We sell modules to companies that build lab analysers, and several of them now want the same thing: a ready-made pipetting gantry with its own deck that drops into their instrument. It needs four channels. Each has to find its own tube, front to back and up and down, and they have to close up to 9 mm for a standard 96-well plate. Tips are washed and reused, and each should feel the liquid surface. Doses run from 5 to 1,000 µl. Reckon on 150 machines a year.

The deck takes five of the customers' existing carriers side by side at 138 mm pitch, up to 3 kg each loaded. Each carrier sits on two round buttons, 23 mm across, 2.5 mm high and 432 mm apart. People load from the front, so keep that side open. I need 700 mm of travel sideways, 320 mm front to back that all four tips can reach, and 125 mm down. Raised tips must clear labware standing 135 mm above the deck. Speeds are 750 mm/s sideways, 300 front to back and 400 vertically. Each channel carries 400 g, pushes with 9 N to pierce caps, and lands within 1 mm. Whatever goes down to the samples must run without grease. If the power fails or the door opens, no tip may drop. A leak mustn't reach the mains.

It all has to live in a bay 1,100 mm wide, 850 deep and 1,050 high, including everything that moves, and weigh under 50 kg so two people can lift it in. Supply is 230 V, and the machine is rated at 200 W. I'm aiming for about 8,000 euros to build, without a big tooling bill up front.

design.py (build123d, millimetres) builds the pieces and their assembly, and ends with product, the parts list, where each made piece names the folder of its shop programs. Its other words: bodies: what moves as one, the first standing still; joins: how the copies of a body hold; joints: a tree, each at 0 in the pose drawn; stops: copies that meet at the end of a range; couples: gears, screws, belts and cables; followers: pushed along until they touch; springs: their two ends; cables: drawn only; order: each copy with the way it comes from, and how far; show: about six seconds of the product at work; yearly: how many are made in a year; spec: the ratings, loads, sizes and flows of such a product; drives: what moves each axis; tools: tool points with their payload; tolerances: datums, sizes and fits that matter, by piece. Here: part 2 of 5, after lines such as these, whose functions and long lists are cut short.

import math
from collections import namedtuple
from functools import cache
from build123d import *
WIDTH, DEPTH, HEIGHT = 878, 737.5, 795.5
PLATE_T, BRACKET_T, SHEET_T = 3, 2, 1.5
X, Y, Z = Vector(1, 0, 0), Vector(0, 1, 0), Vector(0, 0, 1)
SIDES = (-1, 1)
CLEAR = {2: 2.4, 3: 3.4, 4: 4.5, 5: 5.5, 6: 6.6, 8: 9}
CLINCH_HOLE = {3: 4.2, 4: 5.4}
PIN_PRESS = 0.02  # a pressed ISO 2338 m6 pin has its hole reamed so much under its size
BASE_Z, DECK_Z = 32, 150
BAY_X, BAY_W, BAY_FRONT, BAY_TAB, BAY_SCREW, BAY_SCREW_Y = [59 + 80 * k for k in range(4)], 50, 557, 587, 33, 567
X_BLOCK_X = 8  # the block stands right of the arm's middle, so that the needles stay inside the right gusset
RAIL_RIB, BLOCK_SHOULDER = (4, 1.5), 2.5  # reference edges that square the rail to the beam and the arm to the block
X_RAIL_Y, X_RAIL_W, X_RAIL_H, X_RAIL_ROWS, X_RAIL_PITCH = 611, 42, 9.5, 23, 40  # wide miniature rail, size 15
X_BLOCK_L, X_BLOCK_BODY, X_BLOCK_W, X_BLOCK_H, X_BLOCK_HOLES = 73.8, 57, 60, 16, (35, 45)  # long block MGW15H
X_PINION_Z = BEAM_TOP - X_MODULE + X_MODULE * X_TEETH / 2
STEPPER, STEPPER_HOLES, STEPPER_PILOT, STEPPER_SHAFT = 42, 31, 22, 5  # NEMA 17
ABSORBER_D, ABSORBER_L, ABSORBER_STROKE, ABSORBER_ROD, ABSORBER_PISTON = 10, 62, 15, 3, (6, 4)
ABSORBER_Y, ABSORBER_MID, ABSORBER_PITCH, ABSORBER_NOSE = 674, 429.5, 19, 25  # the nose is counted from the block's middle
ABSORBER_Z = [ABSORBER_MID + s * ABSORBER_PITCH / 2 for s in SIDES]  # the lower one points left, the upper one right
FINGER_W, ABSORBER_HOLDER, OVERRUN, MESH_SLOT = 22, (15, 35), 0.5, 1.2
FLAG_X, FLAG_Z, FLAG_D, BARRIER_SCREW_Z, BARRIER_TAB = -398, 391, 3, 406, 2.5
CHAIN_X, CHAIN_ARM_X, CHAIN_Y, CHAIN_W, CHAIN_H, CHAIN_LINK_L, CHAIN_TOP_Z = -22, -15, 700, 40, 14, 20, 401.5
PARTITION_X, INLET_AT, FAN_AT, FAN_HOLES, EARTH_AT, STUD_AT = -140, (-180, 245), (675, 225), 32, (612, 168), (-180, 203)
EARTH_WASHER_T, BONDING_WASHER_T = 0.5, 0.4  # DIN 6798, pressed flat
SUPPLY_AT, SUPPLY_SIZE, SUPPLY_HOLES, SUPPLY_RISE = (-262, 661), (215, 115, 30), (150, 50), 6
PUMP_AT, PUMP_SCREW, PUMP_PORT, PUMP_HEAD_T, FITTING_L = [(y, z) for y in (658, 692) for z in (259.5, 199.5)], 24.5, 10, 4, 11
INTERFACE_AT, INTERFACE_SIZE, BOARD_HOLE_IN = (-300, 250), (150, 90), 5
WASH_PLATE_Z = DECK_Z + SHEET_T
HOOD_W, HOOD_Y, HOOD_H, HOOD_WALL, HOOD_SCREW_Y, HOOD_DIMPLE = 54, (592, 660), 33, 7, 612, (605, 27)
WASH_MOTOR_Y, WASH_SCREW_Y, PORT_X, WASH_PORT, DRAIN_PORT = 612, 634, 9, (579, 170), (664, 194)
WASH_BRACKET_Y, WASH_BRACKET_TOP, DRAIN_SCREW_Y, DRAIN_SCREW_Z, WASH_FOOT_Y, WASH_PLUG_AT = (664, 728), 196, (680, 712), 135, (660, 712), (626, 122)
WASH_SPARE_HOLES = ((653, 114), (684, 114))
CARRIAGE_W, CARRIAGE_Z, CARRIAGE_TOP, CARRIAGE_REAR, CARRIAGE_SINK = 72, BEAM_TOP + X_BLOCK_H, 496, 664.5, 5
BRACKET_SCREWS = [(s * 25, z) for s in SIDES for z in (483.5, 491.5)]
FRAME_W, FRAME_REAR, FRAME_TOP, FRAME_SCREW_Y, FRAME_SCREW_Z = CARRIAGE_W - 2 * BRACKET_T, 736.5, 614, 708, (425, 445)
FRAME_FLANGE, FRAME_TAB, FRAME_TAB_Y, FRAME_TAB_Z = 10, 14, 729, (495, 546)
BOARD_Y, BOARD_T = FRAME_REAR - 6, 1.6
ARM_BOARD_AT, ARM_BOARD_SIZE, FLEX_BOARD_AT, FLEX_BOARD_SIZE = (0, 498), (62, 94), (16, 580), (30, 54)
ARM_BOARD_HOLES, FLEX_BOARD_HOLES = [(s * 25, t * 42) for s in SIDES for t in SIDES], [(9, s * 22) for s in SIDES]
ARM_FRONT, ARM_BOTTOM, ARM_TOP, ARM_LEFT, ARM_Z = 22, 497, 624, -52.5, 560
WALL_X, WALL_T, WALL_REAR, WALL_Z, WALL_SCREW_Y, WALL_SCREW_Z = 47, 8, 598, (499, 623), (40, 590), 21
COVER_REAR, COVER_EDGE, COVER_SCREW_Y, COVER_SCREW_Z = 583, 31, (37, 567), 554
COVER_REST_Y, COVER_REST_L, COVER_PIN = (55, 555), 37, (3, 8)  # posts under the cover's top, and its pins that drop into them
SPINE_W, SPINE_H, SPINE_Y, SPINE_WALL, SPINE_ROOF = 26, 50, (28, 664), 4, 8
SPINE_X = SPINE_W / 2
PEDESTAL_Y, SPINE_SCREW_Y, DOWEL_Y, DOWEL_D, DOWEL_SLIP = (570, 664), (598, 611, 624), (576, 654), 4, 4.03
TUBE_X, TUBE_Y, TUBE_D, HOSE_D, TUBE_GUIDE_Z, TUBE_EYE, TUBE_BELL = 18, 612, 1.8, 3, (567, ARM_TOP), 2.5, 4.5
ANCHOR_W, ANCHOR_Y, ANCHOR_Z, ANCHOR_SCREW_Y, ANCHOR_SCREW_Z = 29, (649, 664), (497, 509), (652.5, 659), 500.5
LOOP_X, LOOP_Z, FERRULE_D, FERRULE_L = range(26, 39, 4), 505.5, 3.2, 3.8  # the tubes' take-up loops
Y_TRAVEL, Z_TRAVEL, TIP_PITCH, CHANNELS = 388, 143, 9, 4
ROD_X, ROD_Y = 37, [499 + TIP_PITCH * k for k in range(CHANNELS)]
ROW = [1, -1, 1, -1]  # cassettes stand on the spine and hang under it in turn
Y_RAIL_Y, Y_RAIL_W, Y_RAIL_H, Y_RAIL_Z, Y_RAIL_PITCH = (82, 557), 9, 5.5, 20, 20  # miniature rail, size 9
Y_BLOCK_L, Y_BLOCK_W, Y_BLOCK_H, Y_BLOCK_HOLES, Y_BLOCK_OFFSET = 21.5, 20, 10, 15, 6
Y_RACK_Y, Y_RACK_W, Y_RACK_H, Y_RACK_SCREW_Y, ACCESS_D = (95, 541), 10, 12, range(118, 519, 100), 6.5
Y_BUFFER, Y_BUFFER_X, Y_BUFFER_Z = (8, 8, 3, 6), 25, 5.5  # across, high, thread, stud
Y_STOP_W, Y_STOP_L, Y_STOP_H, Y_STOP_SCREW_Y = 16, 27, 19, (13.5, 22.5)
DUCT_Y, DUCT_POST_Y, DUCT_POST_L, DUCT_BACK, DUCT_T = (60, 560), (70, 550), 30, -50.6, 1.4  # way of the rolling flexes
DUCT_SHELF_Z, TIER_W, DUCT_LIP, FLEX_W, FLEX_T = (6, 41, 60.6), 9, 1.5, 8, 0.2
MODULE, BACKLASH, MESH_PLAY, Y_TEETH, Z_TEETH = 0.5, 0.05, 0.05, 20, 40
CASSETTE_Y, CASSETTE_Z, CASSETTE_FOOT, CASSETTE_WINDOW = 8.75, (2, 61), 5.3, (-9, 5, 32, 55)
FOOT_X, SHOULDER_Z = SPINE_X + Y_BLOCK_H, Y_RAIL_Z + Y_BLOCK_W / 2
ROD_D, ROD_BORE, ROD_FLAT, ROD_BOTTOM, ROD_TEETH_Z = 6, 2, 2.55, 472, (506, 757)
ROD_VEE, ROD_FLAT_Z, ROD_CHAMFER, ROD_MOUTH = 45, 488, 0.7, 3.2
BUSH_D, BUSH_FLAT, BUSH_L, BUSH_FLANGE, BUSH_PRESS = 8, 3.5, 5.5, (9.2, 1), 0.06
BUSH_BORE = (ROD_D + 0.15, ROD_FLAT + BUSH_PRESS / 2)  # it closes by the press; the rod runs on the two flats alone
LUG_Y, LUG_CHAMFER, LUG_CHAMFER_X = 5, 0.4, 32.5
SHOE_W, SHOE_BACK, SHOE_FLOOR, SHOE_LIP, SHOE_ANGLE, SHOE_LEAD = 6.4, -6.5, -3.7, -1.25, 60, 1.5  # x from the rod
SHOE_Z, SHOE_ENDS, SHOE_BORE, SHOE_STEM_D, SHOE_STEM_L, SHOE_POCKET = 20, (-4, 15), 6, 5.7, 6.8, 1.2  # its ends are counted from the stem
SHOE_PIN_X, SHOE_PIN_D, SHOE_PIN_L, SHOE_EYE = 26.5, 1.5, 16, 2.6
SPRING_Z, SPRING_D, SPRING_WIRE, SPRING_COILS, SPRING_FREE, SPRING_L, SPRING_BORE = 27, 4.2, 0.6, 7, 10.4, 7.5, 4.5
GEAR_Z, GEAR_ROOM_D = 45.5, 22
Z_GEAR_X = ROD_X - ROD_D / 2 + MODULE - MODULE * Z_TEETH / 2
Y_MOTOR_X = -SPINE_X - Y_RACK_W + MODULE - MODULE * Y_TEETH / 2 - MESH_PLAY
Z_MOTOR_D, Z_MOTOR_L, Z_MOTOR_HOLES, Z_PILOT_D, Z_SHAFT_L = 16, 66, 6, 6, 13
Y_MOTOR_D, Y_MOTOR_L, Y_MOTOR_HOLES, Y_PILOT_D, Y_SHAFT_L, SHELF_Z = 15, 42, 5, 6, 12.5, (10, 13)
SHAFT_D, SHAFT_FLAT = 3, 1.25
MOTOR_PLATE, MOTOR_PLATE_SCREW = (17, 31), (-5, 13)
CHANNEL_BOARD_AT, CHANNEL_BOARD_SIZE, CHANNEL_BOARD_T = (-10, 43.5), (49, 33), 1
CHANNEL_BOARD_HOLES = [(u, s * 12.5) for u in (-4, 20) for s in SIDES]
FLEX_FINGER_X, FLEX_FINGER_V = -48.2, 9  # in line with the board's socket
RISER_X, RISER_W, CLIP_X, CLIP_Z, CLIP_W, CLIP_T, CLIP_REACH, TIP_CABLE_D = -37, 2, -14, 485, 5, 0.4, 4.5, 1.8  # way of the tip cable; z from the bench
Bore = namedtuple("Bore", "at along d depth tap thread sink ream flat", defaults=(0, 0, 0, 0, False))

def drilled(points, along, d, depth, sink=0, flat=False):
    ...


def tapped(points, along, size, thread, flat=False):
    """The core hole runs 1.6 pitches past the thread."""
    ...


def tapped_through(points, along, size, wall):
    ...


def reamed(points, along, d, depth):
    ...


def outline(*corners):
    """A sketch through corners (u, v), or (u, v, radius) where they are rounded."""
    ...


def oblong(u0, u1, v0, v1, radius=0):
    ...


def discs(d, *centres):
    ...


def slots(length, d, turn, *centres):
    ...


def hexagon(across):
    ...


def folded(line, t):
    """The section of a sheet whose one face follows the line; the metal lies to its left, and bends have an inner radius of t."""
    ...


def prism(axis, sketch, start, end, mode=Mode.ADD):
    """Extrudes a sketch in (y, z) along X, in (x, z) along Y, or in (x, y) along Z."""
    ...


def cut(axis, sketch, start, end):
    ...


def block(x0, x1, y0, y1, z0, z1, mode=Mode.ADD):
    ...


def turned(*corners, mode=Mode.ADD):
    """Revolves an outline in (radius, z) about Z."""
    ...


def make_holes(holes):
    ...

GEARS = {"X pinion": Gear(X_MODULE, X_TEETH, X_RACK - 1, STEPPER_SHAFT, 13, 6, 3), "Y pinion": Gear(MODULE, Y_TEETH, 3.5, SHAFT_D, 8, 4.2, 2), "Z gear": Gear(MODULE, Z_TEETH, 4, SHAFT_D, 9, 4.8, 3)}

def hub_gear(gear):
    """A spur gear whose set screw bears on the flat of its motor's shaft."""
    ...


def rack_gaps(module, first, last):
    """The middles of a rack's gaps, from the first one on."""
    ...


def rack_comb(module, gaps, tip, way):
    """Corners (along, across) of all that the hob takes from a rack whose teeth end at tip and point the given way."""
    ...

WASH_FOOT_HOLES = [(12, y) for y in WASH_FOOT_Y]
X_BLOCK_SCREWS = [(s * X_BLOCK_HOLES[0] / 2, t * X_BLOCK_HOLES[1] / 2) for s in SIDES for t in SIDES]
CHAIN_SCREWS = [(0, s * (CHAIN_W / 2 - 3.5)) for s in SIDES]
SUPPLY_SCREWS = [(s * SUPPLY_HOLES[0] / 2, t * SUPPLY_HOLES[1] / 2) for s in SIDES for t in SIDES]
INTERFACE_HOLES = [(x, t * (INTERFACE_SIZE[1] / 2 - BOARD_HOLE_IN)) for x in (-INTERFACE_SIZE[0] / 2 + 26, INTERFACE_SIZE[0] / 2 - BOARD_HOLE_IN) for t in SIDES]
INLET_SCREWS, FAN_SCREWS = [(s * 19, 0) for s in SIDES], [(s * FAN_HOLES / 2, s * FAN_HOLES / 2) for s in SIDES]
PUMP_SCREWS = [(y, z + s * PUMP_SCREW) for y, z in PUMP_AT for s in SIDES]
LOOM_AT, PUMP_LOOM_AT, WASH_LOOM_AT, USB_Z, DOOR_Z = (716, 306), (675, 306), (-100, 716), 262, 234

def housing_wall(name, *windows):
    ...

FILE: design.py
def make_housing_right_end():
    return housing_wall("right", *[oblong(y - 14.5, y + 14.5, z - 17.5, z + 17.5, 1) for y, z in PUMP_AT], discs(CLINCH_HOLE[3], *PUMP_SCREWS, EARTH_AT),
                        *[oblong(y - 2.5, y + 2.5, z - 5, z + 5, 2) for y in (612, 629) for z in (229, 255)], discs(5, (655, 314)), discs(14, LOOM_AT))


def make_partition():  # between mains and liquid
    return housing_wall("partition", discs(14, LOOM_AT, PUMP_LOOM_AT))


def make_grommet():
    with BuildPart() as part:
        turned((5.5, -1.5), (9, -1.5, 0.7), (9, 0), (7, 0), (7, SHEET_T), (9, SHEET_T), (9, SHEET_T + 1.5, 0.7), (5.5, SHEET_T + 1.5))
    return part.part


def toothed_washer(across, bore, t):  # its teeth bite through the paint
    with BuildPart() as part:
        prism(Z, discs(across), 0, t)
        cut(Z, discs(bore), 0, t)
        with PolarLocations(across / 2, 10):
            Box(across / 4, 0.5, 2, mode=Mode.SUBTRACT)
    return part.part


def make_earth_washer():
    return toothed_washer(8, 4.3, EARTH_WASHER_T)


def make_bonding_washer():
    return toothed_washer(6, 3.2, BONDING_WASHER_T)


def fitting_ports(points, along):
    """1/4-28 flat-bottom ports."""
    return [Bore(tuple(p), tuple(along), 6.35, 6, flat=True) for p in points]


PUMP_PORTS = fitting_ports([(PUMP_HEAD_T, 0, s * PUMP_PORT) for s in SIDES], -X)


def make_pump_head():
    with BuildPart() as part:
        prism(X, oblong(-16, 16, -28.5, 28.5, 3), 0, PUMP_HEAD_T)
        cut(X, discs(12, *[(-18, z) for z in (-28, 0, 28)]), 0, PUMP_HEAD_T)
        prism(X, oblong(-14, 14, -17, 17, 2), -8, 0)  # valve and cylinder
        prism(X, discs(24), -30, 0)
        make_holes(drilled([(PUMP_HEAD_T, 0, s * PUMP_SCREW) for s in SIDES], -X, CLEAR[3], PUMP_HEAD_T, flat=True) + PUMP_PORTS)
    return part.part


def make_pump_drive():  # lead screw case and stepper
    with BuildPart() as part:
        prism(X, oblong(-14, 14, -17, 17, 2), -85, -30)
        prism(X, oblong(-14, 14, -14, 14, 4), -130, -85)
        prism(X, oblong(-5, 5, 14, 17), -128, -120)  # socket
    return part.part


SUPPLY_THREADS = tapped([(x, y, 0) for x, y in SUPPLY_SCREWS], Z, 4, 6)


def make_power_supply():
    length, width, height = SUPPLY_SIZE
    with BuildPart() as part:
        prism(X, oblong(-width / 2, width / 2, 0, height, 1), -length / 2, length / 2)
        block(length / 2 - 16, length / 2, -width / 2 + 4, width / 2 - 4, 12, height, Mode.SUBTRACT)  # terminals
        prism(Z, discs(6, *[(length / 2 - 8, 9.5 * k) for k in range(-4, 5)]), 12, 15)
        make_holes(SUPPLY_THREADS)
    return part.part


def make_supply_spacer():  # keeps the supply off a wet floor
    with BuildPart() as part:
        turned((2.15, 0), (4, 0), (4, SUPPLY_RISE), (2.15, SUPPLY_RISE))
    return part.part


def make_mains_inlet():  # IEC 60320 C14 with fuse drawer and switch
    with BuildPart() as part:
        prism(Y, oblong(-23, 23, -25, 25, 5), 0, 2)
        prism(Y, oblong(-13.5, 13.5, -23.5, 23.5, 1), -28, 0)
        cut(Y, outline((-12, -21), (12, -21), (12, -10), (7, -5), (-7, -5), (-12, -10)), -15, 2)
        for x, z in ((-7, -15), (7, -15), (0, -11)):
            prism(Y, oblong(x - 1, x + 1, z - 2, z + 2), -15, -3)
        prism(Y, oblong(-10, 10, 9, 21, 1), 2, 2.5)
        cut(Y, discs(CLEAR[3], *INLET_SCREWS), 0, 2)
    return part.part


FAN_THREADS = tapped([(0, y, z) for y, z in FAN_SCREWS], X, 3, 8)


def make_fan():
    with BuildPart() as part:
        prism(X, oblong(-20, 20, -20, 20, 3), 0, 10)
        cut(X, discs(38), 0, 10)
        prism(X, discs(18), 1, 10)
        for strut in (oblong(-19.5, 19.5, -1, 1), oblong(-1, 1, -19.5, 19.5)):
            prism(X, strut, 8, 10)
        make_holes(FAN_THREADS)
    return part.part


def bare_board(size, thickness, *holes, corner=1.5):
    with BuildPart() as part:
        prism(Z, oblong(-size[0] / 2, size[0] / 2, -size[1] / 2, size[1] / 2, corner), 0, thickness)
        for d, points in holes:
            cut(Z, discs(d, *points), 0, thickness)
    return part.part


def make_interface_board():
    return bare_board(INTERFACE_SIZE, BOARD_T, (3.2, INTERFACE_HOLES))


# ---------------------------------------------------------------- wash modules

HOOD_SCREWS = [(s * (HOOD_W - HOOD_WALL) / 2, HOOD_SCREW_Y) for s in SIDES]
WASH_SCREWS = [(s * 11, WASH_SCREW_Y) for s in SIDES]


def make_wash_plate():
    edge = [(39.5, 553, 2), (39.5, BAY_TAB + 2, 2), (HOOD_W / 2 + 2, BAY_TAB + 2, 2), (HOOD_W / 2 + 2, HOOD_Y[1], 2)]
    with BuildPart() as part:
        prism(Z, outline(*edge, *[(-x, y, r) for x, y, r in edge[::-1]]), 0, SHEET_T)
        for room in (discs(30, (0, WASH_MOTOR_Y)), discs(CLEAR[4], *[(s * BAY_SCREW, BAY_SCREW_Y) for s in SIDES]), discs(CLEAR[3], *HOOD_SCREWS, *WASH_SCREWS)):
            cut(Z, room, 0, SHEET_T)
    return part.part


HOOD_HOLES = tapped([(x, y, 0) for x, y in HOOD_SCREWS], Z, 3, 8)
HOOD_SIDE_HOLES = {s: drilled([(s * HOOD_W / 2, *HOOD_DIMPLE)], X * -s, 3, 3) for s in SIDES}


def make_pump_hood():
    inside = HOOD_W / 2 - HOOD_WALL
    with BuildPart() as part:
        prism(Z, oblong(-HOOD_W / 2, HOOD_W / 2, *HOOD_Y, 5), 0, HOOD_H)
        cut(Z, oblong(-inside, inside, HOOD_Y[0] - 9, HOOD_Y[1] - 4, 5.5), 0, HOOD_H - 3)
        for s in SIDES:  # a U-shaped groove in each side
            cut(X, outline((628, 26), (628, 4, 6), (650, 4, 6), (650, 26), (646, 26), (646, 8, 2), (632, 8, 2), (632, 26)), s * HOOD_W / 2, s * (HOOD_W / 2 - 3))
            cut(X, discs(4, (630, 26), (648, 26)), s * HOOD_W / 2, s * (HOOD_W / 2 - 3))
        make_holes(HOOD_HOLES + HOOD_SIDE_HOLES[-1] + HOOD_SIDE_HOLES[1])
    return part.part


WASH_PUMP_THREADS = tapped([(x, y, 0) for x, y in WASH_SCREWS], Z, 3, 8)
WASH_PORTS = fitting_ports([(s * PORT_X, WASH_PORT[0], WASH_PORT[1] - WASH_PLATE_Z) for s in SIDES], Y)
DRAIN_PORTS = fitting_ports([(s * PORT_X, *DRAIN_PORT) for s in SIDES], Y)


def make_wash_pump():
    front = WASH_PORT[0]
    with BuildPart() as part:
        prism(Z, outline((-19, front, 5), (19, front, 5), (19, 645, 3), (-19, 645, 3)), 0, HOOD_H - 4)
        prism(Z, discs(39, (0, front + 9)), 0, 2.5)
        prism(Z, discs(27, (0, WASH_MOTOR_Y)), -46, 0)  # motor
        make_holes(WASH_PUMP_THREADS + WASH_PORTS)
    return part.part


DRAIN_THREADS = [h for s in SIDES for h in tapped([(s * (BAY_W / 2 - SHEET_T), y, DRAIN_SCREW_Z) for y in DRAIN_SCREW_Y], X * -s, 3, 8)]


def make_drain_pump():
    front, rear = WASH_BRACKET_Y
    with BuildPart() as part:
        prism(Z, oblong(-15, 15, front, rear - 1, 3), 178, 202)
        prism(Z, oblong(-13, 13, front + 12, rear - 12, 6), DRAIN_SCREW_Z, 178)
        prism(Z, oblong(SHEET_T - BAY_W / 2, BAY_W / 2 - SHEET_T, front + 9, rear - 9, 2), DRAIN_SCREW_Z - 5, DRAIN_SCREW_Z + 5)  # mount and motor
        prism(Z, discs(27, (0, (front + rear) / 2)), 85, DRAIN_SCREW_Z)
        make_holes(DRAIN_THREADS + DRAIN_PORTS + drilled([(0, (front + rear) / 2, 202)], -Z, 5, 1, flat=True))
    return part.part


def flangeless_fitting(tube):
    """Nut and ferrule as one, closed on the tube and seated on the port's floor."""
    with BuildPart() as part:
        turned((tube / 2, -6), (3.175, -6), (3.175, 0.5), (4.75, 0.5), (4.75, FITTING_L - 3), (3.2, FITTING_L), (tube / 2, FITTING_L))
    return part.part


def make_tube_fitting():
    return flangeless_fitting(HOSE_D)


def make_dose_fitting():
    return flangeless_fitting(TUBE_D)


def make_wash_bracket():
    (front, rear), t, middle = WASH_BRACKET_Y, SHEET_T, sum(WASH_BRACKET_Y) / 2
    with BuildPart() as part:
        prism(Y, folded([(0, BASE_Z + 9), (0, BASE_Z), (20, BASE_Z)], t), 646, rear)
        prism(X, outline((646, BASE_Z + 9), (rear, BASE_Z + 9), (rear, WASH_BRACKET_TOP, 3), (front, WASH_BRACKET_TOP, 3), (front, 144, 3), (606, 144, 3), (606, 102, 3), (646, 102, 3)), 0, t)
        cut(X, outline((middle - 17, 189, 2), (middle - 17, 162, 12), (middle + 17, 162, 12), (middle + 17, 189, 2), (middle + 9, 189, 2), (middle + 9, 170, 5), (middle - 9, 170, 5), (middle - 9, 189, 2)), 0, t)
        cut(X, discs(CLEAR[3], *WASH_SPARE_HOLES, *[(y, DRAIN_SCREW_Z) for y in DRAIN_SCREW_Y]), 0, t)
        cut(X, discs(CLINCH_HOLE[3], WASH_PLUG_AT), 0, t)
        cut(Z, discs(CLINCH_HOLE[3], *WASH_FOOT_HOLES), BASE_Z, BASE_Z + t)
    return part.part


def make_wash_terminal():
    with BuildPart() as part:
        prism(X, oblong(-16, 16, -14, 14, 1), -8, 0)
        make_holes(drilled([(-8, 0, 0)], X, CLEAR[3], 8, flat=True) + drilled([(-8, 0, 0)], X, 6.5, 4, flat=True))
    return part.part


# ---------------------------------------------------------------- carriage and X drive

CARRIAGE_SCREWS = [(X_BLOCK_X + x, X_RAIL_Y + y) for x, y in X_BLOCK_SCREWS]
CARRIAGE_TOP_HOLES = [*drilled([(x, y, CARRIAGE_TOP) for x, y in CARRIAGE_SCREWS], -Z, CLEAR[4], CARRIAGE_TOP - CARRIAGE_Z + 0.5),
                      *drilled([(x, y, CARRIAGE_TOP) for x, y in CARRIAGE_SCREWS], -Z, 8, CARRIAGE_SINK, flat=True),
                      *tapped_through([(0, y, CARRIAGE_TOP) for y in SPINE_SCREW_Y], -Z, 5, CARRIAGE_TOP - CARRIAGE_Z), *reamed([(0, y, CARRIAGE_TOP) for y in DOWEL_Y], -Z, DOWEL_SLIP, 7)]
CARRIAGE_REAR_HOLES = tapped([(x, CARRIAGE_REAR, z) for x, z in BRACKET_SCREWS], -Y, 3, 9)
X_BLOCK_FRONT, SHOULDER_BOTTOM = X_RAIL_Y - X_BLOCK_W / 2, CARRIAGE_Z - BLOCK_SHOULDER
CARRIAGE_NOSE = [(553, 470), (565, 470), (565, SHOULDER_BOTTOM), (X_BLOCK_FRONT, SHOULDER_BOTTOM), (X_BLOCK_FRONT, CARRIAGE_Z), (CARRIAGE_REAR, CARRIAGE_Z),
                 (CARRIAGE_REAR, CARRIAGE_TOP), (560, CARRIAGE_TOP), (553, CARRIAGE_TOP - 7)]


def make_x_carriage():
    with BuildPart() as part:
        prism(X, outline(*CARRIAGE_NOSE), -CARRIAGE_W / 2, CARRIAGE_W / 2)
        for s in SIDES:  # the sides arch over the block
            cut(Z, oblong(X_BLOCK_X + s * (X_BLOCK_HOLES[0] / 2 + 5), s * CARRIAGE_W, 573, 648, 4.5), SHOULDER_BOTTOM, CARRIAGE_Z + 8)
        cut(Z, oblong(-19.5, 19.5, 643, CARRIAGE_REAR + 9, 4.5), CARRIAGE_Z, CARRIAGE_TOP - 4)  # room for the pinion
        make_holes(CARRIAGE_TOP_HOLES + CARRIAGE_REAR_HOLES)
    return part.part


SPINE_BOTTOM, SPINE_TOP = ARM_Z - SPINE_H / 2, ARM_Z + SPINE_H / 2
PEDESTAL_HOLES = drilled([(0, y, SPINE_BOTTOM) for y in SPINE_SCREW_Y], -Z, CLEAR[5], SPINE_BOTTOM - CARRIAGE_TOP + 0.5) + reamed([(0, y, SPINE_BOTTOM) for y in DOWEL_Y], -Z, DOWEL_D - PIN_PRESS, SPINE_BOTTOM - CARRIAGE_TOP + 0.5)
PEDESTAL_SIDE_HOLES = tapped([(SPINE_X, y, ANCHOR_SCREW_Z) for y in ANCHOR_SCREW_Y], -X, 3, 7)


def make_pedestal():
    with BuildPart() as part:
        prism(Z, oblong(-SPINE_X, SPINE_X, *PEDESTAL_Y, 3), CARRIAGE_TOP, SPINE_BOTTOM)
        make_holes(PEDESTAL_HOLES + PEDESTAL_SIDE_HOLES)
    return part.part


ANCHOR_HOLES = [*drilled([(x, ANCHOR_Y[0], LOOP_Z) for x in LOOP_X], Y, TUBE_D + 0.2, ANCHOR_Y[1] - ANCHOR_Y[0] + 1, sink=FERRULE_D),
                *drilled([(SPINE_X + ANCHOR_W, y, ANCHOR_SCREW_Z) for y in ANCHOR_SCREW_Y], -X, CLEAR[3], ANCHOR_W + 1)]


def make_tube_anchor():  # the fixed end of the take-up loops: a ferrule on each tube bears on its rear face
    with BuildPart() as part:
        block(SPINE_X, SPINE_X + ANCHOR_W, *ANCHOR_Y, *ANCHOR_Z)
        make_holes(ANCHOR_HOLES)
    return part.part


MOTOR_Y = CARRIAGE_REAR + BRACKET_T
STEPPER_SCREWS = [(s * STEPPER_HOLES / 2, t * STEPPER_HOLES / 2) for s in SIDES for t in SIDES]
ABSORBER_SCREWS = [(X_BLOCK_X + 7 * k, ABSORBER_MID) for k in (-1, 0, 1)]
FINGER_X = [X_BLOCK_X + s * FINGER_W / 2 for s in SIDES]


def make_motor_bracket():
    t, half, bottom, top = BRACKET_T, CARRIAGE_W / 2, 449, CARRIAGE_TOP + 1
    root, end = CARRIAGE_REAR + 2 * t, FRAME_SCREW_Y + 7
    with BuildPart() as part:
        prism(Z, folded([(-half, root + 2), (-half, CARRIAGE_REAR), (half, CARRIAGE_REAR), (half, root + 2)], t), bottom, top)
        prism(Y, outline((FINGER_X[0], bottom), *[(x, BARRIER_SCREW_Z - 6, 2) for x in FINGER_X], (FINGER_X[1], bottom)), CARRIAGE_REAR, MOTOR_Y)  # stop finger
        for s in SIDES:
            prism(X, outline((root, bottom), (678, bottom, 3), (end - 14, FRAME_SCREW_Z[0] - 7, 3), (end, FRAME_SCREW_Z[0] - 7, 3), (end, 462, 3), (root + 5, top, 3), (root, top)), s * half, s * (half - t))
            cut(X, outline((root + 8, 456, 2), (709, 456, 2), (root + 8, 485, 2)), s * half, s * (half - t))
        cut(X, discs(CLEAR[3], *[(FRAME_SCREW_Y, z) for z in FRAME_SCREW_Z]), -half, half)
        cut(Y, discs(STEPPER_PILOT + 0.3, (0, X_PINION_Z)), CARRIAGE_REAR, MOTOR_Y)
        cut(Y, slots(CLEAR[3] + MESH_SLOT, CLEAR[3], 90, *BRACKET_SCREWS), CARRIAGE_REAR, MOTOR_Y)  # they set the pinion's mesh
        cut(Y, discs(CLEAR[3], *ABSORBER_SCREWS, *[(x, X_PINION_Z + z) for x, z in STEPPER_SCREWS]), CARRIAGE_REAR, MOTOR_Y)
        cut(Y, discs(CLINCH_HOLE[3], (X_BLOCK_X, BARRIER_SCREW_Z)), CARRIAGE_REAR, MOTOR_Y)
    return part.part


ABSORBER_HOLDER_HOLES = [*tapped([(x, MOTOR_Y, z) for x, z in ABSORBER_SCREWS], Y, 3, 7.5),
                         *tapped_through([(FINGER_X[0], ABSORBER_Y, z) for z in ABSORBER_Z], X, ABSORBER_D, FINGER_W)]


def make_absorber_holder():
    depth, height = ABSORBER_HOLDER
    with BuildPart() as part:
        block(*FINGER_X, MOTOR_Y, MOTOR_Y + depth, ABSORBER_MID - height / 2, ABSORBER_MID + height / 2)
        make_holes(ABSORBER_HOLDER_HOLES)
    return part.part


def make_shock_absorber():
    """Its stroke lies within the travel, and its nose is the dead stop. It brakes the arm, 1.9 J at full speed, with 150 N. With the channels
    forward that is 48 N m of yaw on the block, 66 with the payload, against a static rating of 115."""
    r, gland, (bore, piston) = ABSORBER_D / 2, -ABSORBER_D, ABSORBER_PISTON
    floor, rod = gland - piston - ABSORBER_STROKE, ABSORBER_ROD / 2 + 0.02
    with BuildPart() as part:
        turned((0, -ABSORBER_L), (r - 0.6, -ABSORBER_L), (r, 0.6 - ABSORBER_L), (r, -0.6), (r - 0.6, 0), (rod, 0), (rod, gland), (bore / 2 + 0.02, gland), (bore / 2 + 0.02, floor), (0, floor))
        cut(Z, oblong(-0.6, 0.6, -r, r), -ABSORBER_L, 1.5 - ABSORBER_L)  # slot for a driver
    return part.part


def make_absorber_rod():
    r, gland, (bore, piston) = ABSORBER_ROD / 2, -ABSORBER_D, ABSORBER_PISTON
    with BuildPart() as part:
        turned((0, gland - piston), (bore / 2, gland - piston), (bore / 2, gland), (r, gland), (r, ABSORBER_STROKE, 0.4), (0, ABSORBER_STROKE))
    return part.part


STEPPER_THREADS = tapped([(x, y, 0) for x, y in STEPPER_SCREWS], -Z, 3, 5)


def make_x_motor():
    with BuildPart() as part:
        prism(Z, oblong(-STEPPER / 2, STEPPER / 2, -STEPPER / 2, STEPPER / 2), -42, 0)
        chamfer(part.edges().filter_by(Axis.Z), 3)
        turned((0, -54), (15, -54, 1), (15, -42), (STEPPER_PILOT / 2, -42), (STEPPER_PILOT / 2, 2), (0, 2))  # encoder and pilot
        block(-8, 8, STEPPER / 2, STEPPER / 2 + 5, -41, -32)  # socket
        cut(Z, discs(STEPPER_SHAFT + 0.04), -40, 2)
        make_holes(STEPPER_THREADS)
    return part.part


def make_x_motor_shaft():
    with BuildPart() as part:
        turned((0, -40), (STEPPER_SHAFT / 2, -40), (STEPPER_SHAFT / 2, 19.6), (STEPPER_SHAFT / 2 - 0.4, 20), (0, 20))
        block(STEPPER_SHAFT / 2 - 0.5, STEPPER_SHAFT, -STEPPER_SHAFT, STEPPER_SHAFT, 3, 20, Mode.SUBTRACT)
    return part.part


def make_x_pinion():
    return hub_gear(GEARS["X pinion"])


def make_x_light_barrier():
    slot = FLAG_Z - BARRIER_SCREW_Z
    with BuildPart() as part:
        prism(X, outline((0, 4), (0, -21), (11, -21), (11, -5), (BARRIER_TAB, -5), (BARRIER_TAB, 4)), -3.5, 3.5)
        cut(X, oblong(0, 7, slot - 2.5, slot + 2.5), -3.5, 3.5)
        cut(Y, discs(CLEAR[3]), 0, BARRIER_TAB)
    return part.part


BOARD_POSTS = [(at[0] + x, at[1] + z) for at, holes in ((ARM_BOARD_AT, ARM_BOARD_HOLES), (FLEX_BOARD_AT, FLEX_BOARD_HOLES)) for x, z in holes]


def frame_cutaway():
    """What is cut from the side flanges above their screws; two tabs stay on each."""
    with BuildSketch() as shape:
        add(oblong(FRAME_SCREW_Y - 9, FRAME_REAR - FRAME_FLANGE, FRAME_SCREW_Z[1] + 8, FRAME_TOP + 9, 1.5))
        add(discs(FRAME_TAB, *[(FRAME_TAB_Y, z) for z in FRAME_TAB_Z]), mode=Mode.SUBTRACT)
    return shape.sketch


def make_board_frame():
    t, half, bottom = SHEET_T, FRAME_W / 2, CHAIN_TOP_Z - SHEET_T
    with BuildPart() as part:
        prism(Z, folded([(half, FRAME_SCREW_Y - 7), (half, FRAME_REAR), (-half, FRAME_REAR), (-half, FRAME_SCREW_Y - 7)], t), FRAME_SCREW_Z[0] - 7, FRAME_TOP)
        prism(X, folded([(CHAIN_Y - CHAIN_W / 2 - 2, bottom), (FRAME_REAR, bottom), (FRAME_REAR, FRAME_SCREW_Z[0] - 7)], t), 5 - half, half - 5)  # shelf for the chain
        cut(X, frame_cutaway(), -half, half)
        cut(X, discs(CLEAR[3], *[(FRAME_TAB_Y, z) for z in FRAME_TAB_Z]), -half, half)
        cut(X, discs(CLINCH_HOLE[3], *[(FRAME_SCREW_Y, z) for z in FRAME_SCREW_Z]), -half, half)
        cut(Y, oblong(8 - half, 4, 557, FRAME_TOP - 7, 2), FRAME_REAR - t, FRAME_REAR)
        cut(Y, discs(CLINCH_HOLE[3], *BOARD_POSTS), FRAME_REAR - t, FRAME_REAR)
        cut(Z, discs(CLEAR[3], *[(CHAIN_ARM_X + x, CHAIN_Y + y) for x, y in CHAIN_SCREWS]), bottom, CHAIN_TOP_Z)
    return part.part


ARM_PLUGS = {"bus": (9, -40), "X home": (-26, -26), "X motor": (-10, 8), "X encoder": (16, 8), "Y home 1": (26, 19), "Y home 2": (26, 30), "link": (8, 41)}
FLEX_PLUGS = {"link": (0, -13), **{f"channel {k + 1}": (-5, v) for k, v in enumerate((21, 4, 12.5, -4.5))}}


def make_arm_board():
    return bare_board(ARM_BOARD_SIZE, BOARD_T, (3.2, ARM_BOARD_HOLES))


def make_flex_board():
    return bare_board(FLEX_BOARD_SIZE, BOARD_T, (3.2, FLEX_BOARD_HOLES))


# ---------------------------------------------------------------- arm

Y_RAIL_HOLES = [Y_RAIL_Y[0] + 7.5 + Y_RAIL_PITCH * k for k in range(24)]
Y_RAIL_SCREW_Y = Y_RAIL_HOLES[:12:2] + Y_RAIL_HOLES[13::2]  # every second hole
Y_GAPS = rack_gaps(MODULE, Y_RACK_Y[0] + 2, Y_RACK_Y[1] - 1.5)
Y_REACH = CASSETTE_Y + OVERRUN + Y_BUFFER[1]
Y_STOPS = [Pos(0, ROD_Y[1] - Y_TRAVEL - Y_REACH, ARM_Z) * Rot(180, 0, 0), Pos(0, ROD_Y[2] + Y_REACH, ARM_Z)]
Y_STOP_SCREWS = [tuple((stop * Pos(0, y, 0)).position)[1:] for stop in Y_STOPS for y in Y_STOP_SCREW_Y]
Y_SENSORS = [(ROD_Y[k] - 8, ARM_Z + ROW[k] * Y_BUFFER_Z) for k in (2, 3)]
WALL_SCREWS = [(y, ARM_Z + s * WALL_SCREW_Z) for y in WALL_SCREW_Y for s in SIDES]
TUBE_GUIDE_SCREWS = [(TUBE_Y + TIP_PITCH * k, TUBE_GUIDE_Z[0] + 5) for k in (0.5, CHANNELS - 1.5)]


def spine_section(stock=0):
    """Its thick roof and floor take the threads of the two rails, and the screws of the wall."""
    with BuildSketch() as section:
        add(oblong(-SPINE_X, SPINE_X + stock, SPINE_BOTTOM, SPINE_TOP, 0.5))
        add(oblong(SPINE_WALL - SPINE_X, SPINE_X - SPINE_WALL, SPINE_BOTTOM + SPINE_ROOF, SPINE_TOP - SPINE_ROOF, 2), mode=Mode.SUBTRACT)
    return section.sketch


SPINE_FACE_HOLES = [*tapped([(SPINE_X, y, ARM_Z + s * Y_RAIL_Z) for y in Y_RAIL_SCREW_Y for s in SIDES], -X, 3, 6.6),
                    *tapped_through([(SPINE_X, y, z) for y, z in Y_STOP_SCREWS + TUBE_GUIDE_SCREWS], -X, 3, SPINE_WALL),
                    *tapped_through([(SPINE_X, y, z) for y, z in Y_SENSORS], -X, 2, SPINE_WALL)]
SPINE_HOLES = [*drilled([(SPINE_X, y, ARM_Z) for y in Y_RACK_SCREW_Y], -X, ACCESS_D, SPINE_WALL + 1),
               *drilled([(-SPINE_X, y, ARM_Z) for y in Y_RACK_SCREW_Y], X, CLEAR[3], SPINE_WALL + 1),
               *drilled([(-SPINE_X, y, z) for y, z in WALL_SCREWS], X, CLEAR[4], SPINE_W + 1),
               *tapped_through([(-SPINE_X, y, COVER_SCREW_Z) for y in COVER_SCREW_Y] + [(-SPINE_X, y, ARM_Z) for y in DUCT_POST_Y], X, 4, SPINE_WALL),
               *tapped_through([(0, y, SPINE_TOP) for y in COVER_REST_Y], -Z, 4, SPINE_ROOF),
               *drilled([(0, y, SPINE_TOP) for y in SPINE_SCREW_Y], -Z, CLEAR[5], SPINE_H + 1), *reamed([(0, y, SPINE_BOTTOM) for y in DOWEL_Y], Z, DOWEL_SLIP, SPINE_ROOF + 1)]

def make_spine():
    with BuildPart() as part:
        prism(Y, spine_section(), *SPINE_Y)
        make_holes(SPINE_FACE_HOLES + SPINE_HOLES)
    return part.part


def make_y_rail():
    points = [(Y_RAIL_H, y, 0) for y in Y_RAIL_HOLES]
    with BuildPart() as part:
        prism(Y, oblong(0, Y_RAIL_H, -Y_RAIL_W / 2, Y_RAIL_W / 2), *Y_RAIL_Y)
        for s in SIDES:
            cut(Y, oblong(3, 4.5, s * (Y_RAIL_W / 2 - 0.6), s * Y_RAIL_W), *Y_RAIL_Y)  # ball tracks
        make_holes(drilled(points, -X, CLEAR[3], Y_RAIL_H, flat=True) + drilled(points, -X, 6, 3.3, flat=True))
    return part.part


Y_BLOCK_THREADS = tapped([(Y_BLOCK_H, 0, s * Y_BLOCK_HOLES / 2) for s in SIDES], -X, 3, 2.8, flat=True)


def make_y_block():
    half = Y_RAIL_W / 2 + 0.02
    jaw = [(2, half), (3.02, half), (3.02, half - 0.6), (4.48, half - 0.6), (4.48, half), (Y_RAIL_H + 0.02, half)]
    with BuildPart() as part:
        prism(Y, outline((Y_BLOCK_H, -Y_BLOCK_W / 2), (2, -Y_BLOCK_W / 2), *[(u, -v) for u, v in jaw], *jaw[::-1], (2, Y_BLOCK_W / 2), (Y_BLOCK_H, Y_BLOCK_W / 2)), -Y_BLOCK_L / 2, Y_BLOCK_L / 2)
        make_holes(Y_BLOCK_THREADS)
    return part.part


Y_RACK_HOLES = tapped([(0, y, 0) for y in Y_RACK_SCREW_Y], -X, 3, 5.8)


def make_y_rack():  # shared by the four channels
    with BuildPart() as part:
        block(-Y_RACK_W, 0, *Y_RACK_Y, -Y_RACK_H / 2, Y_RACK_H / 2)
        cut(Z, outline(*[(x, y) for y, x in rack_comb(MODULE, Y_GAPS, -Y_RACK_W, -1)]), -Y_RACK_H, Y_RACK_H)
        make_holes(Y_RACK_HOLES)
    return part.part


Y_BUFFER_SEATS = [(Y_BUFFER_X, 0, Y_BUFFER_Z), (Y_BUFFER_X, TIP_PITCH, -Y_BUFFER_Z)]
Y_STOP_HOLES = tapped(Y_BUFFER_SEATS, Y, Y_BUFFER[2], Y_BUFFER[3] + 1) + drilled([(SPINE_X + Y_STOP_W, y, 0) for y in Y_STOP_SCREW_Y], -X, CLEAR[3], Y_STOP_W + 1)


def make_y_stop():
    """Stands between the two rows of blocks, and holds a buffer in line with the foot of each row's last cassette."""
    half = Y_STOP_H / 2
    with BuildPart() as part:
        prism(X, outline((0, half), (0, 0), (TIP_PITCH, 0), (TIP_PITCH, -half), (Y_STOP_L, -half), (Y_STOP_L, half)), SPINE_X, SPINE_X + Y_STOP_W)
        make_holes(Y_STOP_HOLES)
    return part.part


def make_y_buffer():
    """About 20 N/mm: two cassettes at full speed and peak force crush it by 4; the nearest motor has 10 to the end cap, and the blocks 12 of rail."""
    across, height, thread, length = Y_BUFFER
    with BuildPart() as part:
        turned((0, -length), (thread / 2, -length), (thread / 2, 0), (across / 2, 0), (across / 2, height, 0.5), (0, height))
    return part.part


SPACER_L, SPACER_W, SPACER_H = WALL_X - BRACKET_T - SPINE_X, 15, 2 * WALL_SCREW_Z + 12
SPACER_HOLES = drilled([(SPACER_L, 0, s * WALL_SCREW_Z) for s in SIDES], -X, CLEAR[4], SPACER_L + 1)


def make_wall_spacer():
    with BuildPart() as part:
        block(0, SPACER_L, -SPACER_W / 2, SPACER_W / 2, -SPACER_H / 2, SPACER_H / 2)
        make_holes(SPACER_HOLES)
    return part.part


WALL_HOLES = tapped([(0, y, z) for y, z in WALL_SCREWS], X, 4, 6.1, flat=True)


def make_arm_wall():
    with BuildPart() as part:
        prism(X, oblong(ARM_FRONT, WALL_REAR, *WALL_Z, 1), 0, WALL_T)
        cut(X, oblong(WALL_SCREW_Y[0] + 14, WALL_SCREW_Y[1] - 14, WALL_Z[0] + 6, WALL_Z[1] - 6, 11), 0, WALL_T - 3.5)  # lightening pocket
        make_holes(WALL_HOLES)
    return part.part


def make_end_cap():
    t = BRACKET_T
    with BuildPart() as part:
        prism(Z, folded([(ARM_LEFT, ARM_FRONT), (WALL_X, ARM_FRONT), (WALL_X, WALL_SCREW_Y[0] + 9)], t), ARM_BOTTOM, ARM_TOP)
        block(COVER_EDGE, WALL_X, ARM_FRONT, WALL_SCREW_Y[0] + 9, ARM_TOP - 2, ARM_TOP, Mode.SUBTRACT)
        cut(X, discs(CLEAR[4], *WALL_SCREWS[:2]), WALL_X - t, WALL_X)
    return part.part


def make_tube_guard():
    top = ARM_TOP + 3
    with BuildPart() as part:
        prism(Y, folded([(WALL_X, ARM_Z - SPACER_H / 2), (WALL_X, top), (COVER_EDGE + 1, top)], BRACKET_T), 566, WALL_REAR)
        cut(X, discs(CLEAR[4], *WALL_SCREWS[2:]), WALL_X - BRACKET_T, WALL_X)
    return part.part


def make_arm_cover():
    with BuildPart() as part:
        prism(Y, folded([(COVER_EDGE, ARM_TOP), (ARM_LEFT, ARM_TOP), (ARM_LEFT, ARM_BOTTOM)], SHEET_T), ARM_FRONT + BRACKET_T + 0.3, COVER_REAR)
        cut(X, discs(CLEAR[4], *[(y, COVER_SCREW_Z) for y in COVER_SCREW_Y]), ARM_LEFT, ARM_LEFT + SHEET_T)
        cut(Z, discs(COVER_PIN[0], *[(0, y) for y in COVER_REST_Y]), ARM_TOP - SHEET_T, ARM_TOP)
    return part.part


COVER_POST_L = -ARM_LEFT - SHEET_T - SPINE_X
spacer_thread = lambda length: tapped([(0, 0, length)], -Z, 4, 9)


def hexagon_spacer(length):
    with BuildPart() as part:
        prism(Z, hexagon(7), 0, length)
        prism(Z, discs(4), -6, 0)
        make_holes(spacer_thread(length))
    return part.part


def make_cover_post():
    return hexagon_spacer(COVER_POST_L)


def make_cover_rest():
    return hexagon_spacer(COVER_REST_L)


def make_duct_post():
    return hexagon_spacer(DUCT_POST_L)


def make_cover_pin():  # its flush head is painted with the cover
    r, length = COVER_PIN[0] / 2, COVER_PIN[1]
    with BuildPart() as part:
        turned((0, 0), (r, 0), (r, length - 1), (r - 0.5, length), (0, length))
    return part.part


DUCT_SEAT_X = -SPINE_X - DUCT_POST_L
DUCT_HOLES = drilled([(DUCT_SEAT_X - DUCT_T, y, ARM_Z) for y in DUCT_POST_Y], X, CLEAR[4], DUCT_T + 1)


def duct_section():
    """Two tiers above the middle band and two below, open toward the cassettes; one flex rolls in each, behind a lip on floor and roof."""
    back, t, (first, second, third) = DUCT_BACK, DUCT_T, DUCT_SHELF_Z
    wall, lip = back + t, back + t + TIER_W
    roof = lambda z: [(wall, z), (lip, z), (lip, z - DUCT_LIP), (lip + t, z - DUCT_LIP)]
    floor = lambda z: [(lip + t, z + t + DUCT_LIP), (lip, z + t + DUCT_LIP), (lip, z + t), (wall, z + t)]
    inside = [(DUCT_SEAT_X, first), (lip + t, first), *floor(first), *roof(second), *floor(second), *roof(third), (lip + t, third + t)]
    half = [*inside, (back, third + t), (back, first), (DUCT_SEAT_X - t, first)]
    return outline(*[(x, ARM_Z + z) for x, z in half], *[(x, ARM_Z - z) for x, z in half[::-1]])


def make_flex_duct():
    with BuildPart() as part:
        prism(Y, duct_section(), *DUCT_Y)
        make_holes(DUCT_HOLES)
    return part.part


TUBE_GUIDE_SPAN, TUBE_GUIDE_W = (TUBE_Y - 6, TUBE_Y + TIP_PITCH * (CHANNELS - 1) + 6), 2 * (TUBE_X - SPINE_X)
TUBE_EYES = [(TUBE_X, TUBE_Y + TIP_PITCH * k) for k in range(CHANNELS)]
TUBE_GUIDE_HOLES = [*[h for z, way in zip(TUBE_GUIDE_Z, (Z, -Z)) for h in drilled([(x, y, z) for x, y in TUBE_EYES], way, TUBE_EYE, (TUBE_GUIDE_Z[1] - TUBE_GUIDE_Z[0] + 1) / 2, sink=TUBE_BELL)],
                    *drilled([(SPINE_X + TUBE_GUIDE_W, y, z) for y, z in TUBE_GUIDE_SCREWS], -X, CLEAR[3], TUBE_GUIDE_W + 1)]


def make_tube_guide():
    """Its eyes are flared at both ends. It reaches the top of the cover, so that the tubes leave upward and pass 30 over the cover's edge."""
    with BuildPart() as part:
        block(SPINE_X, SPINE_X + TUBE_GUIDE_W, *TUBE_GUIDE_SPAN, *TUBE_GUIDE_Z)
        make_holes(TUBE_GUIDE_HOLES)
    return part.part


def make_sensor_grommet():  # lines the hole by which the sensors' leads enter the spine
    with BuildPart() as part:
        turned((2, 0), (ACCESS_D / 2 + 0.1, 0), (ACCESS_D / 2 + 0.1, -SPINE_WALL), (4.2, -SPINE_WALL), (2.8, -SPINE_WALL - 1.5), (2, -SPINE_WALL - 1.5))
    return part.part


def make_y_home_sensor():  # reflective light barrier
    with BuildPart() as part:
        block(-2.5, 2.5, -10, -3, 0, 4.5)
        prism(Z, oblong(-2.5, 2.5, -4, 2.5, 1), 0, 1.5)
        cut(Z, discs(CLEAR[2]), 0, 1.5)
    return part.part


# ---------------------------------------------------------------- cassette

LEG_X, BODY_Z, LUG_X, CUTTER_R = (-SPINE_X - 4.7, -SPINE_X - 0.7), SPINE_H / 2 + 1, ROD_X + BUSH_D / 2 + 2, 2.1
LUGS = [(CASSETTE_Z[0], CASSETTE_Z[0] + BUSH_L), (CASSETTE_Z[1] - BUSH_L, CASSETTE_Z[1])]
SPRING_X = ROD_X + SHOE_BACK + SHOE_POCKET - SPRING_L
Z_MOTOR_SCREWS = [(0, s * Z_MOTOR_HOLES) for s in SIDES]
Y_MOTOR_SCREWS = [(0, s * Y_MOTOR_HOLES) for s in SIDES]
MOTOR_PLATE_SCREWS = [(MOTOR_PLATE_SCREW[0], s * MOTOR_PLATE_SCREW[1]) for s in SIDES]
CASSETTE_SCREWS = [(at[0] + u, at[1] + v) for at, holes in ((CHANNEL_BOARD_AT, CHANNEL_BOARD_HOLES), ((Z_GEAR_X, GEAR_Z), MOTOR_PLATE_SCREWS)) for u, v in holes]
CASSETTE_SIDE_HOLES = {s: tapped([(x, s * CASSETTE_Y, z) for x, z in CASSETTE_SCREWS], Y * -s, 2, 4.7) for s in SIDES}
CASSETTE_END_HOLES = reamed([(Y_MOTOR_X, 0, SHELF_Z[0])], Z, Y_PILOT_D, 4) + drilled([(Y_MOTOR_X, y, SHELF_Z[0]) for _, y in Y_MOTOR_SCREWS], Z, CLEAR[2], 4)
CASSETTE_FOOT_HOLES = [*drilled([(FOOT_X + CASSETTE_FOOT, s * Y_BLOCK_OFFSET, Y_RAIL_Z + t * Y_BLOCK_HOLES / 2) for s in SIDES for t in SIDES], -X, CLEAR[3], CASSETTE_FOOT + 0.5),
                       *drilled([(FOOT_X + CASSETTE_FOOT, 0, SHOE_Z)], -X, SHOE_BORE, CASSETTE_FOOT + 0.5),
                       *drilled([(FOOT_X + CASSETTE_FOOT, 0, SPRING_Z)], -X, SPRING_BORE, round(FOOT_X + CASSETTE_FOOT - SPRING_X, 2), flat=True)]
CASSETTE_PIN_HOLES = drilled([(SHOE_PIN_X, CASSETTE_Y, SHOE_Z)], -Y, SHOE_PIN_D, 2 * CASSETTE_Y + 0.2)


def vee(d, flat):
    """A round with two flats, so far from its axis, that form a V on +x."""
    with BuildSketch() as shape:
        Circle(d / 2)
        with PolarLocations(flat + d / 2, 2, -ROD_VEE, 2 * ROD_VEE, endpoint=True):
            Rectangle(d, d, mode=Mode.SUBTRACT)
    return shape.sketch


def make_cassette():
    """It straddles the spine: a leg with the Y motor's shelf on the left; on the right a foot for the rail's block, a shoulder that lies on the
    block's side and sets the rod plumb, and two lugs for the rod. Both faces are alike, so motor and board go on the one that has no neighbour."""
    ((bottom, low), (high, top)), r, t, c = LUGS, CUTTER_R, CASSETTE_Y, LUG_CHAMFER
    foot, shelf = FOOT_X + CASSETTE_FOOT, Y_MOTOR_X - Y_MOTOR_D / 2
    with BuildPart() as part:
        prism(Y, outline((shelf, SHELF_Z[0]), (LEG_X[1], SHELF_Z[0]), (LEG_X[1], BODY_Z, r), (SPINE_X + 1, BODY_Z), (SPINE_X + 1, SHOULDER_Z), (FOOT_X, SHOULDER_Z), (FOOT_X, bottom),
                         (LUG_X, bottom), (LUG_X, low), (foot, low, r), (foot, GEAR_Z), (Z_GEAR_X, GEAR_Z), (Z_GEAR_X, high), (LUG_X, high), (LUG_X, top),
                         (LEG_X[0], top), (LEG_X[0], SHELF_Z[1], r), (shelf, SHELF_Z[1])), -t, t)
        for room in (discs(GEAR_ROOM_D, (Z_GEAR_X, GEAR_Z)), oblong(*CASSETTE_WINDOW, 5.5)):
            cut(Y, room, -t, t)
        for s in SIDES:  # the lugs pass between the neighbours' rods, and their chamfers lead the stop rings by
            block(foot, LUG_X, s * LUG_Y, s * t, bottom, top, Mode.SUBTRACT)
            for z, way in ((bottom, 1), (low, -1), (high, 1), (top, -1)):
                cut(X, outline((s * (LUG_Y - c), z), (s * LUG_Y, z + way * c), (s * LUG_Y, z)), LUG_CHAMFER_X, LUG_X)
        cut(Z, Pos(ROD_X, 0) * vee(BUSH_D, BUSH_FLAT), bottom, top)
        make_holes(CASSETTE_SIDE_HOLES[-1] + CASSETTE_SIDE_HOLES[1] + CASSETTE_END_HOLES + CASSETTE_FOOT_HOLES + CASSETTE_PIN_HOLES)
    return part.part


BUSH_R, BUSH_OUTER_FLAT = (BUSH_D + BUSH_PRESS) / 2, BUSH_FLAT + BUSH_PRESS / 2
BUSH_LINE = [(0, BUSH_L), (BUSH_R - 0.6, BUSH_L), (BUSH_R, BUSH_L - 0.6), (BUSH_R, 0), (BUSH_FLANGE[0] / 2, 0), (BUSH_FLANGE[0] / 2, -BUSH_FLANGE[1]), (0, -BUSH_FLANGE[1])]


def make_guide_bush():
    """The flats outside clock it in its seat, and the flange stops it. It runs dry, and at 1e-6 mm3/N m wears 0.01 in 100 000 strokes, which moves
    the tip by 0.03."""
    with BuildPart() as part:
        turned(*BUSH_LINE)
        with PolarLocations(BUSH_OUTER_FLAT + BUSH_D / 2, 2, -ROD_VEE, 2 * ROD_VEE, endpoint=True):
            Box(BUSH_D, BUSH_D, BUSH_L, align=(Align.CENTER, Align.CENTER, Align.MIN), mode=Mode.SUBTRACT)
        cut(Z, vee(*BUSH_BORE), -BUSH_FLANGE[1], BUSH_L)
    return part.part


shoe_groove = lambda x: (ROD_D / 2 + x * math.cos(math.radians(SHOE_ANGLE))) / math.sin(math.radians(SHOE_ANGLE))
SHOE_HOLES = drilled([(SHOE_PIN_X - ROD_X, SHOE_STEM_D / 2, 0)], -Y, SHOE_EYE, SHOE_STEM_D + 0.5)


def make_guide_shoe():
    """It straddles the rod's teeth, and its spring presses the rod into the V of both bushes with 6 and 4 N, so that the rod neither shakes nor turns;
    the guide drags with about 4 N. Only the loose stem locates it. A pin through the stem's eye leaves it 0.55 each way, and keeps it in while the rod is out."""
    half = [(SHOE_BACK, SHOE_W / 2), (SHOE_LIP, SHOE_W / 2), (SHOE_LIP, shoe_groove(SHOE_LIP)), (SHOE_FLOOR, shoe_groove(SHOE_FLOOR))]
    with BuildPart() as part:
        prism(Z, outline(*half, *[(x, -y) for x, y in half[::-1]]), *SHOE_ENDS)
        for end, way in zip(SHOE_ENDS, (1, -1)):  # ramps for the rod's end
            cut(Y, outline((SHOE_LIP - SHOE_LEAD, end), (SHOE_LIP, end + way * SHOE_LEAD), (SHOE_LIP, end)), -SHOE_W, SHOE_W)
        prism(X, discs(SHOE_STEM_D), SHOE_BACK - SHOE_STEM_L, SHOE_BACK)
        cut(X, discs(SPRING_BORE, (0, SPRING_Z - SHOE_Z)), SHOE_BACK, SHOE_BACK + SHOE_POCKET)
        make_holes(SHOE_HOLES)
    return part.part


def make_shoe_pin():
    r, end = SHOE_PIN_D / 2, SHOE_PIN_L / 2
    with BuildPart() as part:
        turned((r - 0.3, -end), (r - 0.15, -end), (r, 0.3 - end), (r, end - 0.3), (r - 0.15, end), (r - 0.3, end))
    return part.part


def make_shoe_spring():
    with BuildPart() as part:
        turned((SPRING_D / 2 - SPRING_WIRE, 0), (SPRING_D / 2, 0), (SPRING_D / 2, SPRING_L), (SPRING_D / 2 - SPRING_WIRE, SPRING_L))
    return part.part


def make_z_gear():
    return hub_gear(GEARS["Z gear"])


def make_y_pinion():
    return hub_gear(GEARS["Y pinion"])


def make_z_motor_plate():
    """It swings about one screw to set the gear's mesh, and comes off with motor and gear."""
    (width, height), (pivot, clamp) = MOTOR_PLATE, MOTOR_PLATE_SCREWS
    with BuildPart() as part:
        prism(Z, oblong(-width / 2, width / 2, -height / 2, height / 2, 2), 0, BRACKET_T)
        for room in (discs(Z_PILOT_D + 0.2), discs(CLEAR[2], pivot, *Z_MOTOR_SCREWS), slots(CLEAR[2] + MESH_SLOT, CLEAR[2], 0, clamp)):
            cut(Z, room, 0, BRACKET_T)
    return part.part


Z_MOTOR_THREADS = tapped([(x, y, 0) for x, y in Z_MOTOR_SCREWS], -Z, 2, 3.7)
Y_MOTOR_THREADS = tapped([(x, y, 0) for x, y in Y_MOTOR_SCREWS], -Z, 2, 3.7)


def round_motor(d, length, pilot, threads):
    with BuildPart() as part:
        turned((0, -length), (d / 2, -length, 0.6), (d / 2, 0), (pilot / 2 - 0.015, 0), (pilot / 2 - 0.015, 1.5), (pilot / 2 - 0.3, 1.8), (0, 1.8))
        cut(Z, discs(SHAFT_D + 0.04), -6, 2)
        make_holes(threads)
    return part.part


def motor_shaft(length):
    r = SHAFT_D / 2
    with BuildPart() as part:
        turned((0, -6), (r, -6), (r, length - 0.3), (r - 0.3, length), (0, length))
        block(SHAFT_FLAT, SHAFT_D, -SHAFT_D, SHAFT_D, 3, length, Mode.SUBTRACT)
    return part.part


def make_z_motor():
    return round_motor(Z_MOTOR_D, Z_MOTOR_L, Z_PILOT_D, Z_MOTOR_THREADS)


def make_z_motor_shaft():
    return motor_shaft(Z_SHAFT_L)


def make_y_motor():
    return round_motor(Y_MOTOR_D, Y_MOTOR_L, Y_PILOT_D, Y_MOTOR_THREADS)


def make_y_motor_shaft():
    return motor_shaft(Y_SHAFT_L)


CHANNEL_PLUGS = {"bus": (-19.6, FLEX_FINGER_V), "tip": (-20.5, -9), "Y motor": (-10.5, -13), "Y encoder": (4.5, -13), "Z motor": (-10.5, 13), "Z encoder": (4.5, 13), "Z brake": (-20.5, -1.5)}


def make_channel_board():
    return bare_board(CHANNEL_BOARD_SIZE, CHANNEL_BOARD_T, (2.2, CHANNEL_BOARD_HOLES))


def make_flex_carrier():
    """It insulates the board from the cassette. Its finger, as wide as the rolling flex, leads that straight from the socket into its tier, 1 clear of the lips."""
    (u, v), tip, (low, high) = (size / 2 for size in CHANNEL_BOARD_SIZE), FLEX_FINGER_X - CHANNEL_BOARD_AT[0], (FLEX_FINGER_V + s * FLEX_W / 2 for s in SIDES)
    with BuildPart() as part:
        prism(Z, outline((-u, -v, 1.5), (u, -v, 1.5), (u, v, 1.5), (-u, v, 1.5), (-u, high, 1.5), (tip, high, 1.5), (tip, low, 1.5), (-u, low, 1.5)), 0, SHEET_T)
        cut(Z, discs(CLEAR[2], *CHANNEL_BOARD_HOLES), 0, SHEET_T)
    return part.part


CLIP_THREAD = tapped_through([(CLIP_X, BRACKET_T / 2, CLIP_Z + CLIP_REACH)], -Y, 2, BRACKET_T)


def cable_stay(row):
    """It lies under the flex carrier, and holds the tip cable's clip under the arm. From the upper row it comes down between the duct and the lower cassettes."""
    x, z = CHANNEL_BOARD_AT[0], ARM_Z + row * CHANNEL_BOARD_AT[1]
    screws = [(x + u, z + v) for u, v in CHANNEL_BOARD_HOLES]
    (left, bottom), (right, top) = [[c + s * 4 for c in corner] for s, corner in zip(SIDES, (min(screws), max(screws)))]
    outer, inner, toe, heel = RISER_X - RISER_W / 2, RISER_X + RISER_W / 2, CLIP_X + 4, CLIP_X - 4
    foot = [(heel, CLIP_Z - 2.5, 2), (toe, CLIP_Z - 2.5, 2)]
    if row > 0:
        leg = [(left, bottom + 8, 2), (outer, bottom - 8, 2), (outer, ARM_BOTTOM - 7, 2), *foot, (toe, ARM_BOTTOM, 2), (inner, ARM_BOTTOM, 2), (inner, ARM_Z, 2), (left, bottom, 2)]
    else:
        leg = [*foot, (toe, bottom, 2)]
    with BuildPart() as part:
        prism(Y, outline((right, bottom, 2), (right, top, 2), (left, top, 2), *leg), -BRACKET_T / 2, BRACKET_T / 2)
        for room in (oblong(left + 7, right - 7, bottom + 7, top - 7, 2), discs(CLEAR[2], *screws)):
            cut(Y, room, -BRACKET_T, BRACKET_T)
        make_holes(CLIP_THREAD)
    return part.part


def make_upper_cable_stay():
    return cable_stay(1)


def make_lower_cable_stay():
    return cable_stay(-1)


def make_cable_clip():
    """A P-clip, as closed on the cable, which runs along x; the screw stands at the origin."""
    r, t = TIP_CABLE_D / 2, CLIP_T
    with BuildPart() as part:
        prism(X, discs(2 * (r + t), (-CLIP_REACH, r + t)), -CLIP_W / 2, CLIP_W / 2)
        block(-CLIP_W / 2, CLIP_W / 2, -CLIP_REACH, CLIP_W / 2, 0, 2 * t)
        cut(X, discs(2 * r, (-CLIP_REACH, r + t)), -CLIP_W, CLIP_W)
        cut(Z, discs(CLEAR[2]), 0, 2 * t)
    return part.part


# ---------------------------------------------------------------- rod and tip

ROD_GAPS = rack_gaps(MODULE, *ROD_TEETH_Z)
FERRULE_SEAT = Bore((0, 0, ROD_BOTTOM), tuple(Z), FERRULE_D + 0.1, FERRULE_L)  # the holder shuts the tube's ferrule in here, so that no pull reaches the needle's seal


def make_z_rod():
    """A ground tube with rack teeth on the left, a V on the right that keeps it from turning, and a flat for the holder's screw."""
    r, c, bore, mouth = ROD_D / 2, ROD_CHAMFER, ROD_BORE / 2, ROD_MOUTH / 2
    with BuildPart() as part:
        turned((bore, ROD_BOTTOM), (r - c, ROD_BOTTOM), (r, ROD_BOTTOM + c), (r, HEIGHT - c), (r - c, HEIGHT), (mouth, HEIGHT), (bore, HEIGHT + bore - mouth))
        make_holes([FERRULE_SEAT])
        with PolarLocations(ROD_FLAT + r, 2, -ROD_VEE, 2 * ROD_VEE, endpoint=True):
            Box(ROD_D, ROD_D, HEIGHT, align=(Align.CENTER, Align.CENTER, Align.MIN), mode=Mode.SUBTRACT)
        block(ROD_FLAT, ROD_D, -ROD_D, ROD_D, ROD_BOTTOM, ROD_FLAT_Z, Mode.SUBTRACT)
        cut(Y, outline(*[(x, z) for z, x in rack_comb(MODULE, ROD_GAPS, -r, -1)]), -ROD_D, ROD_D)
    return part.part
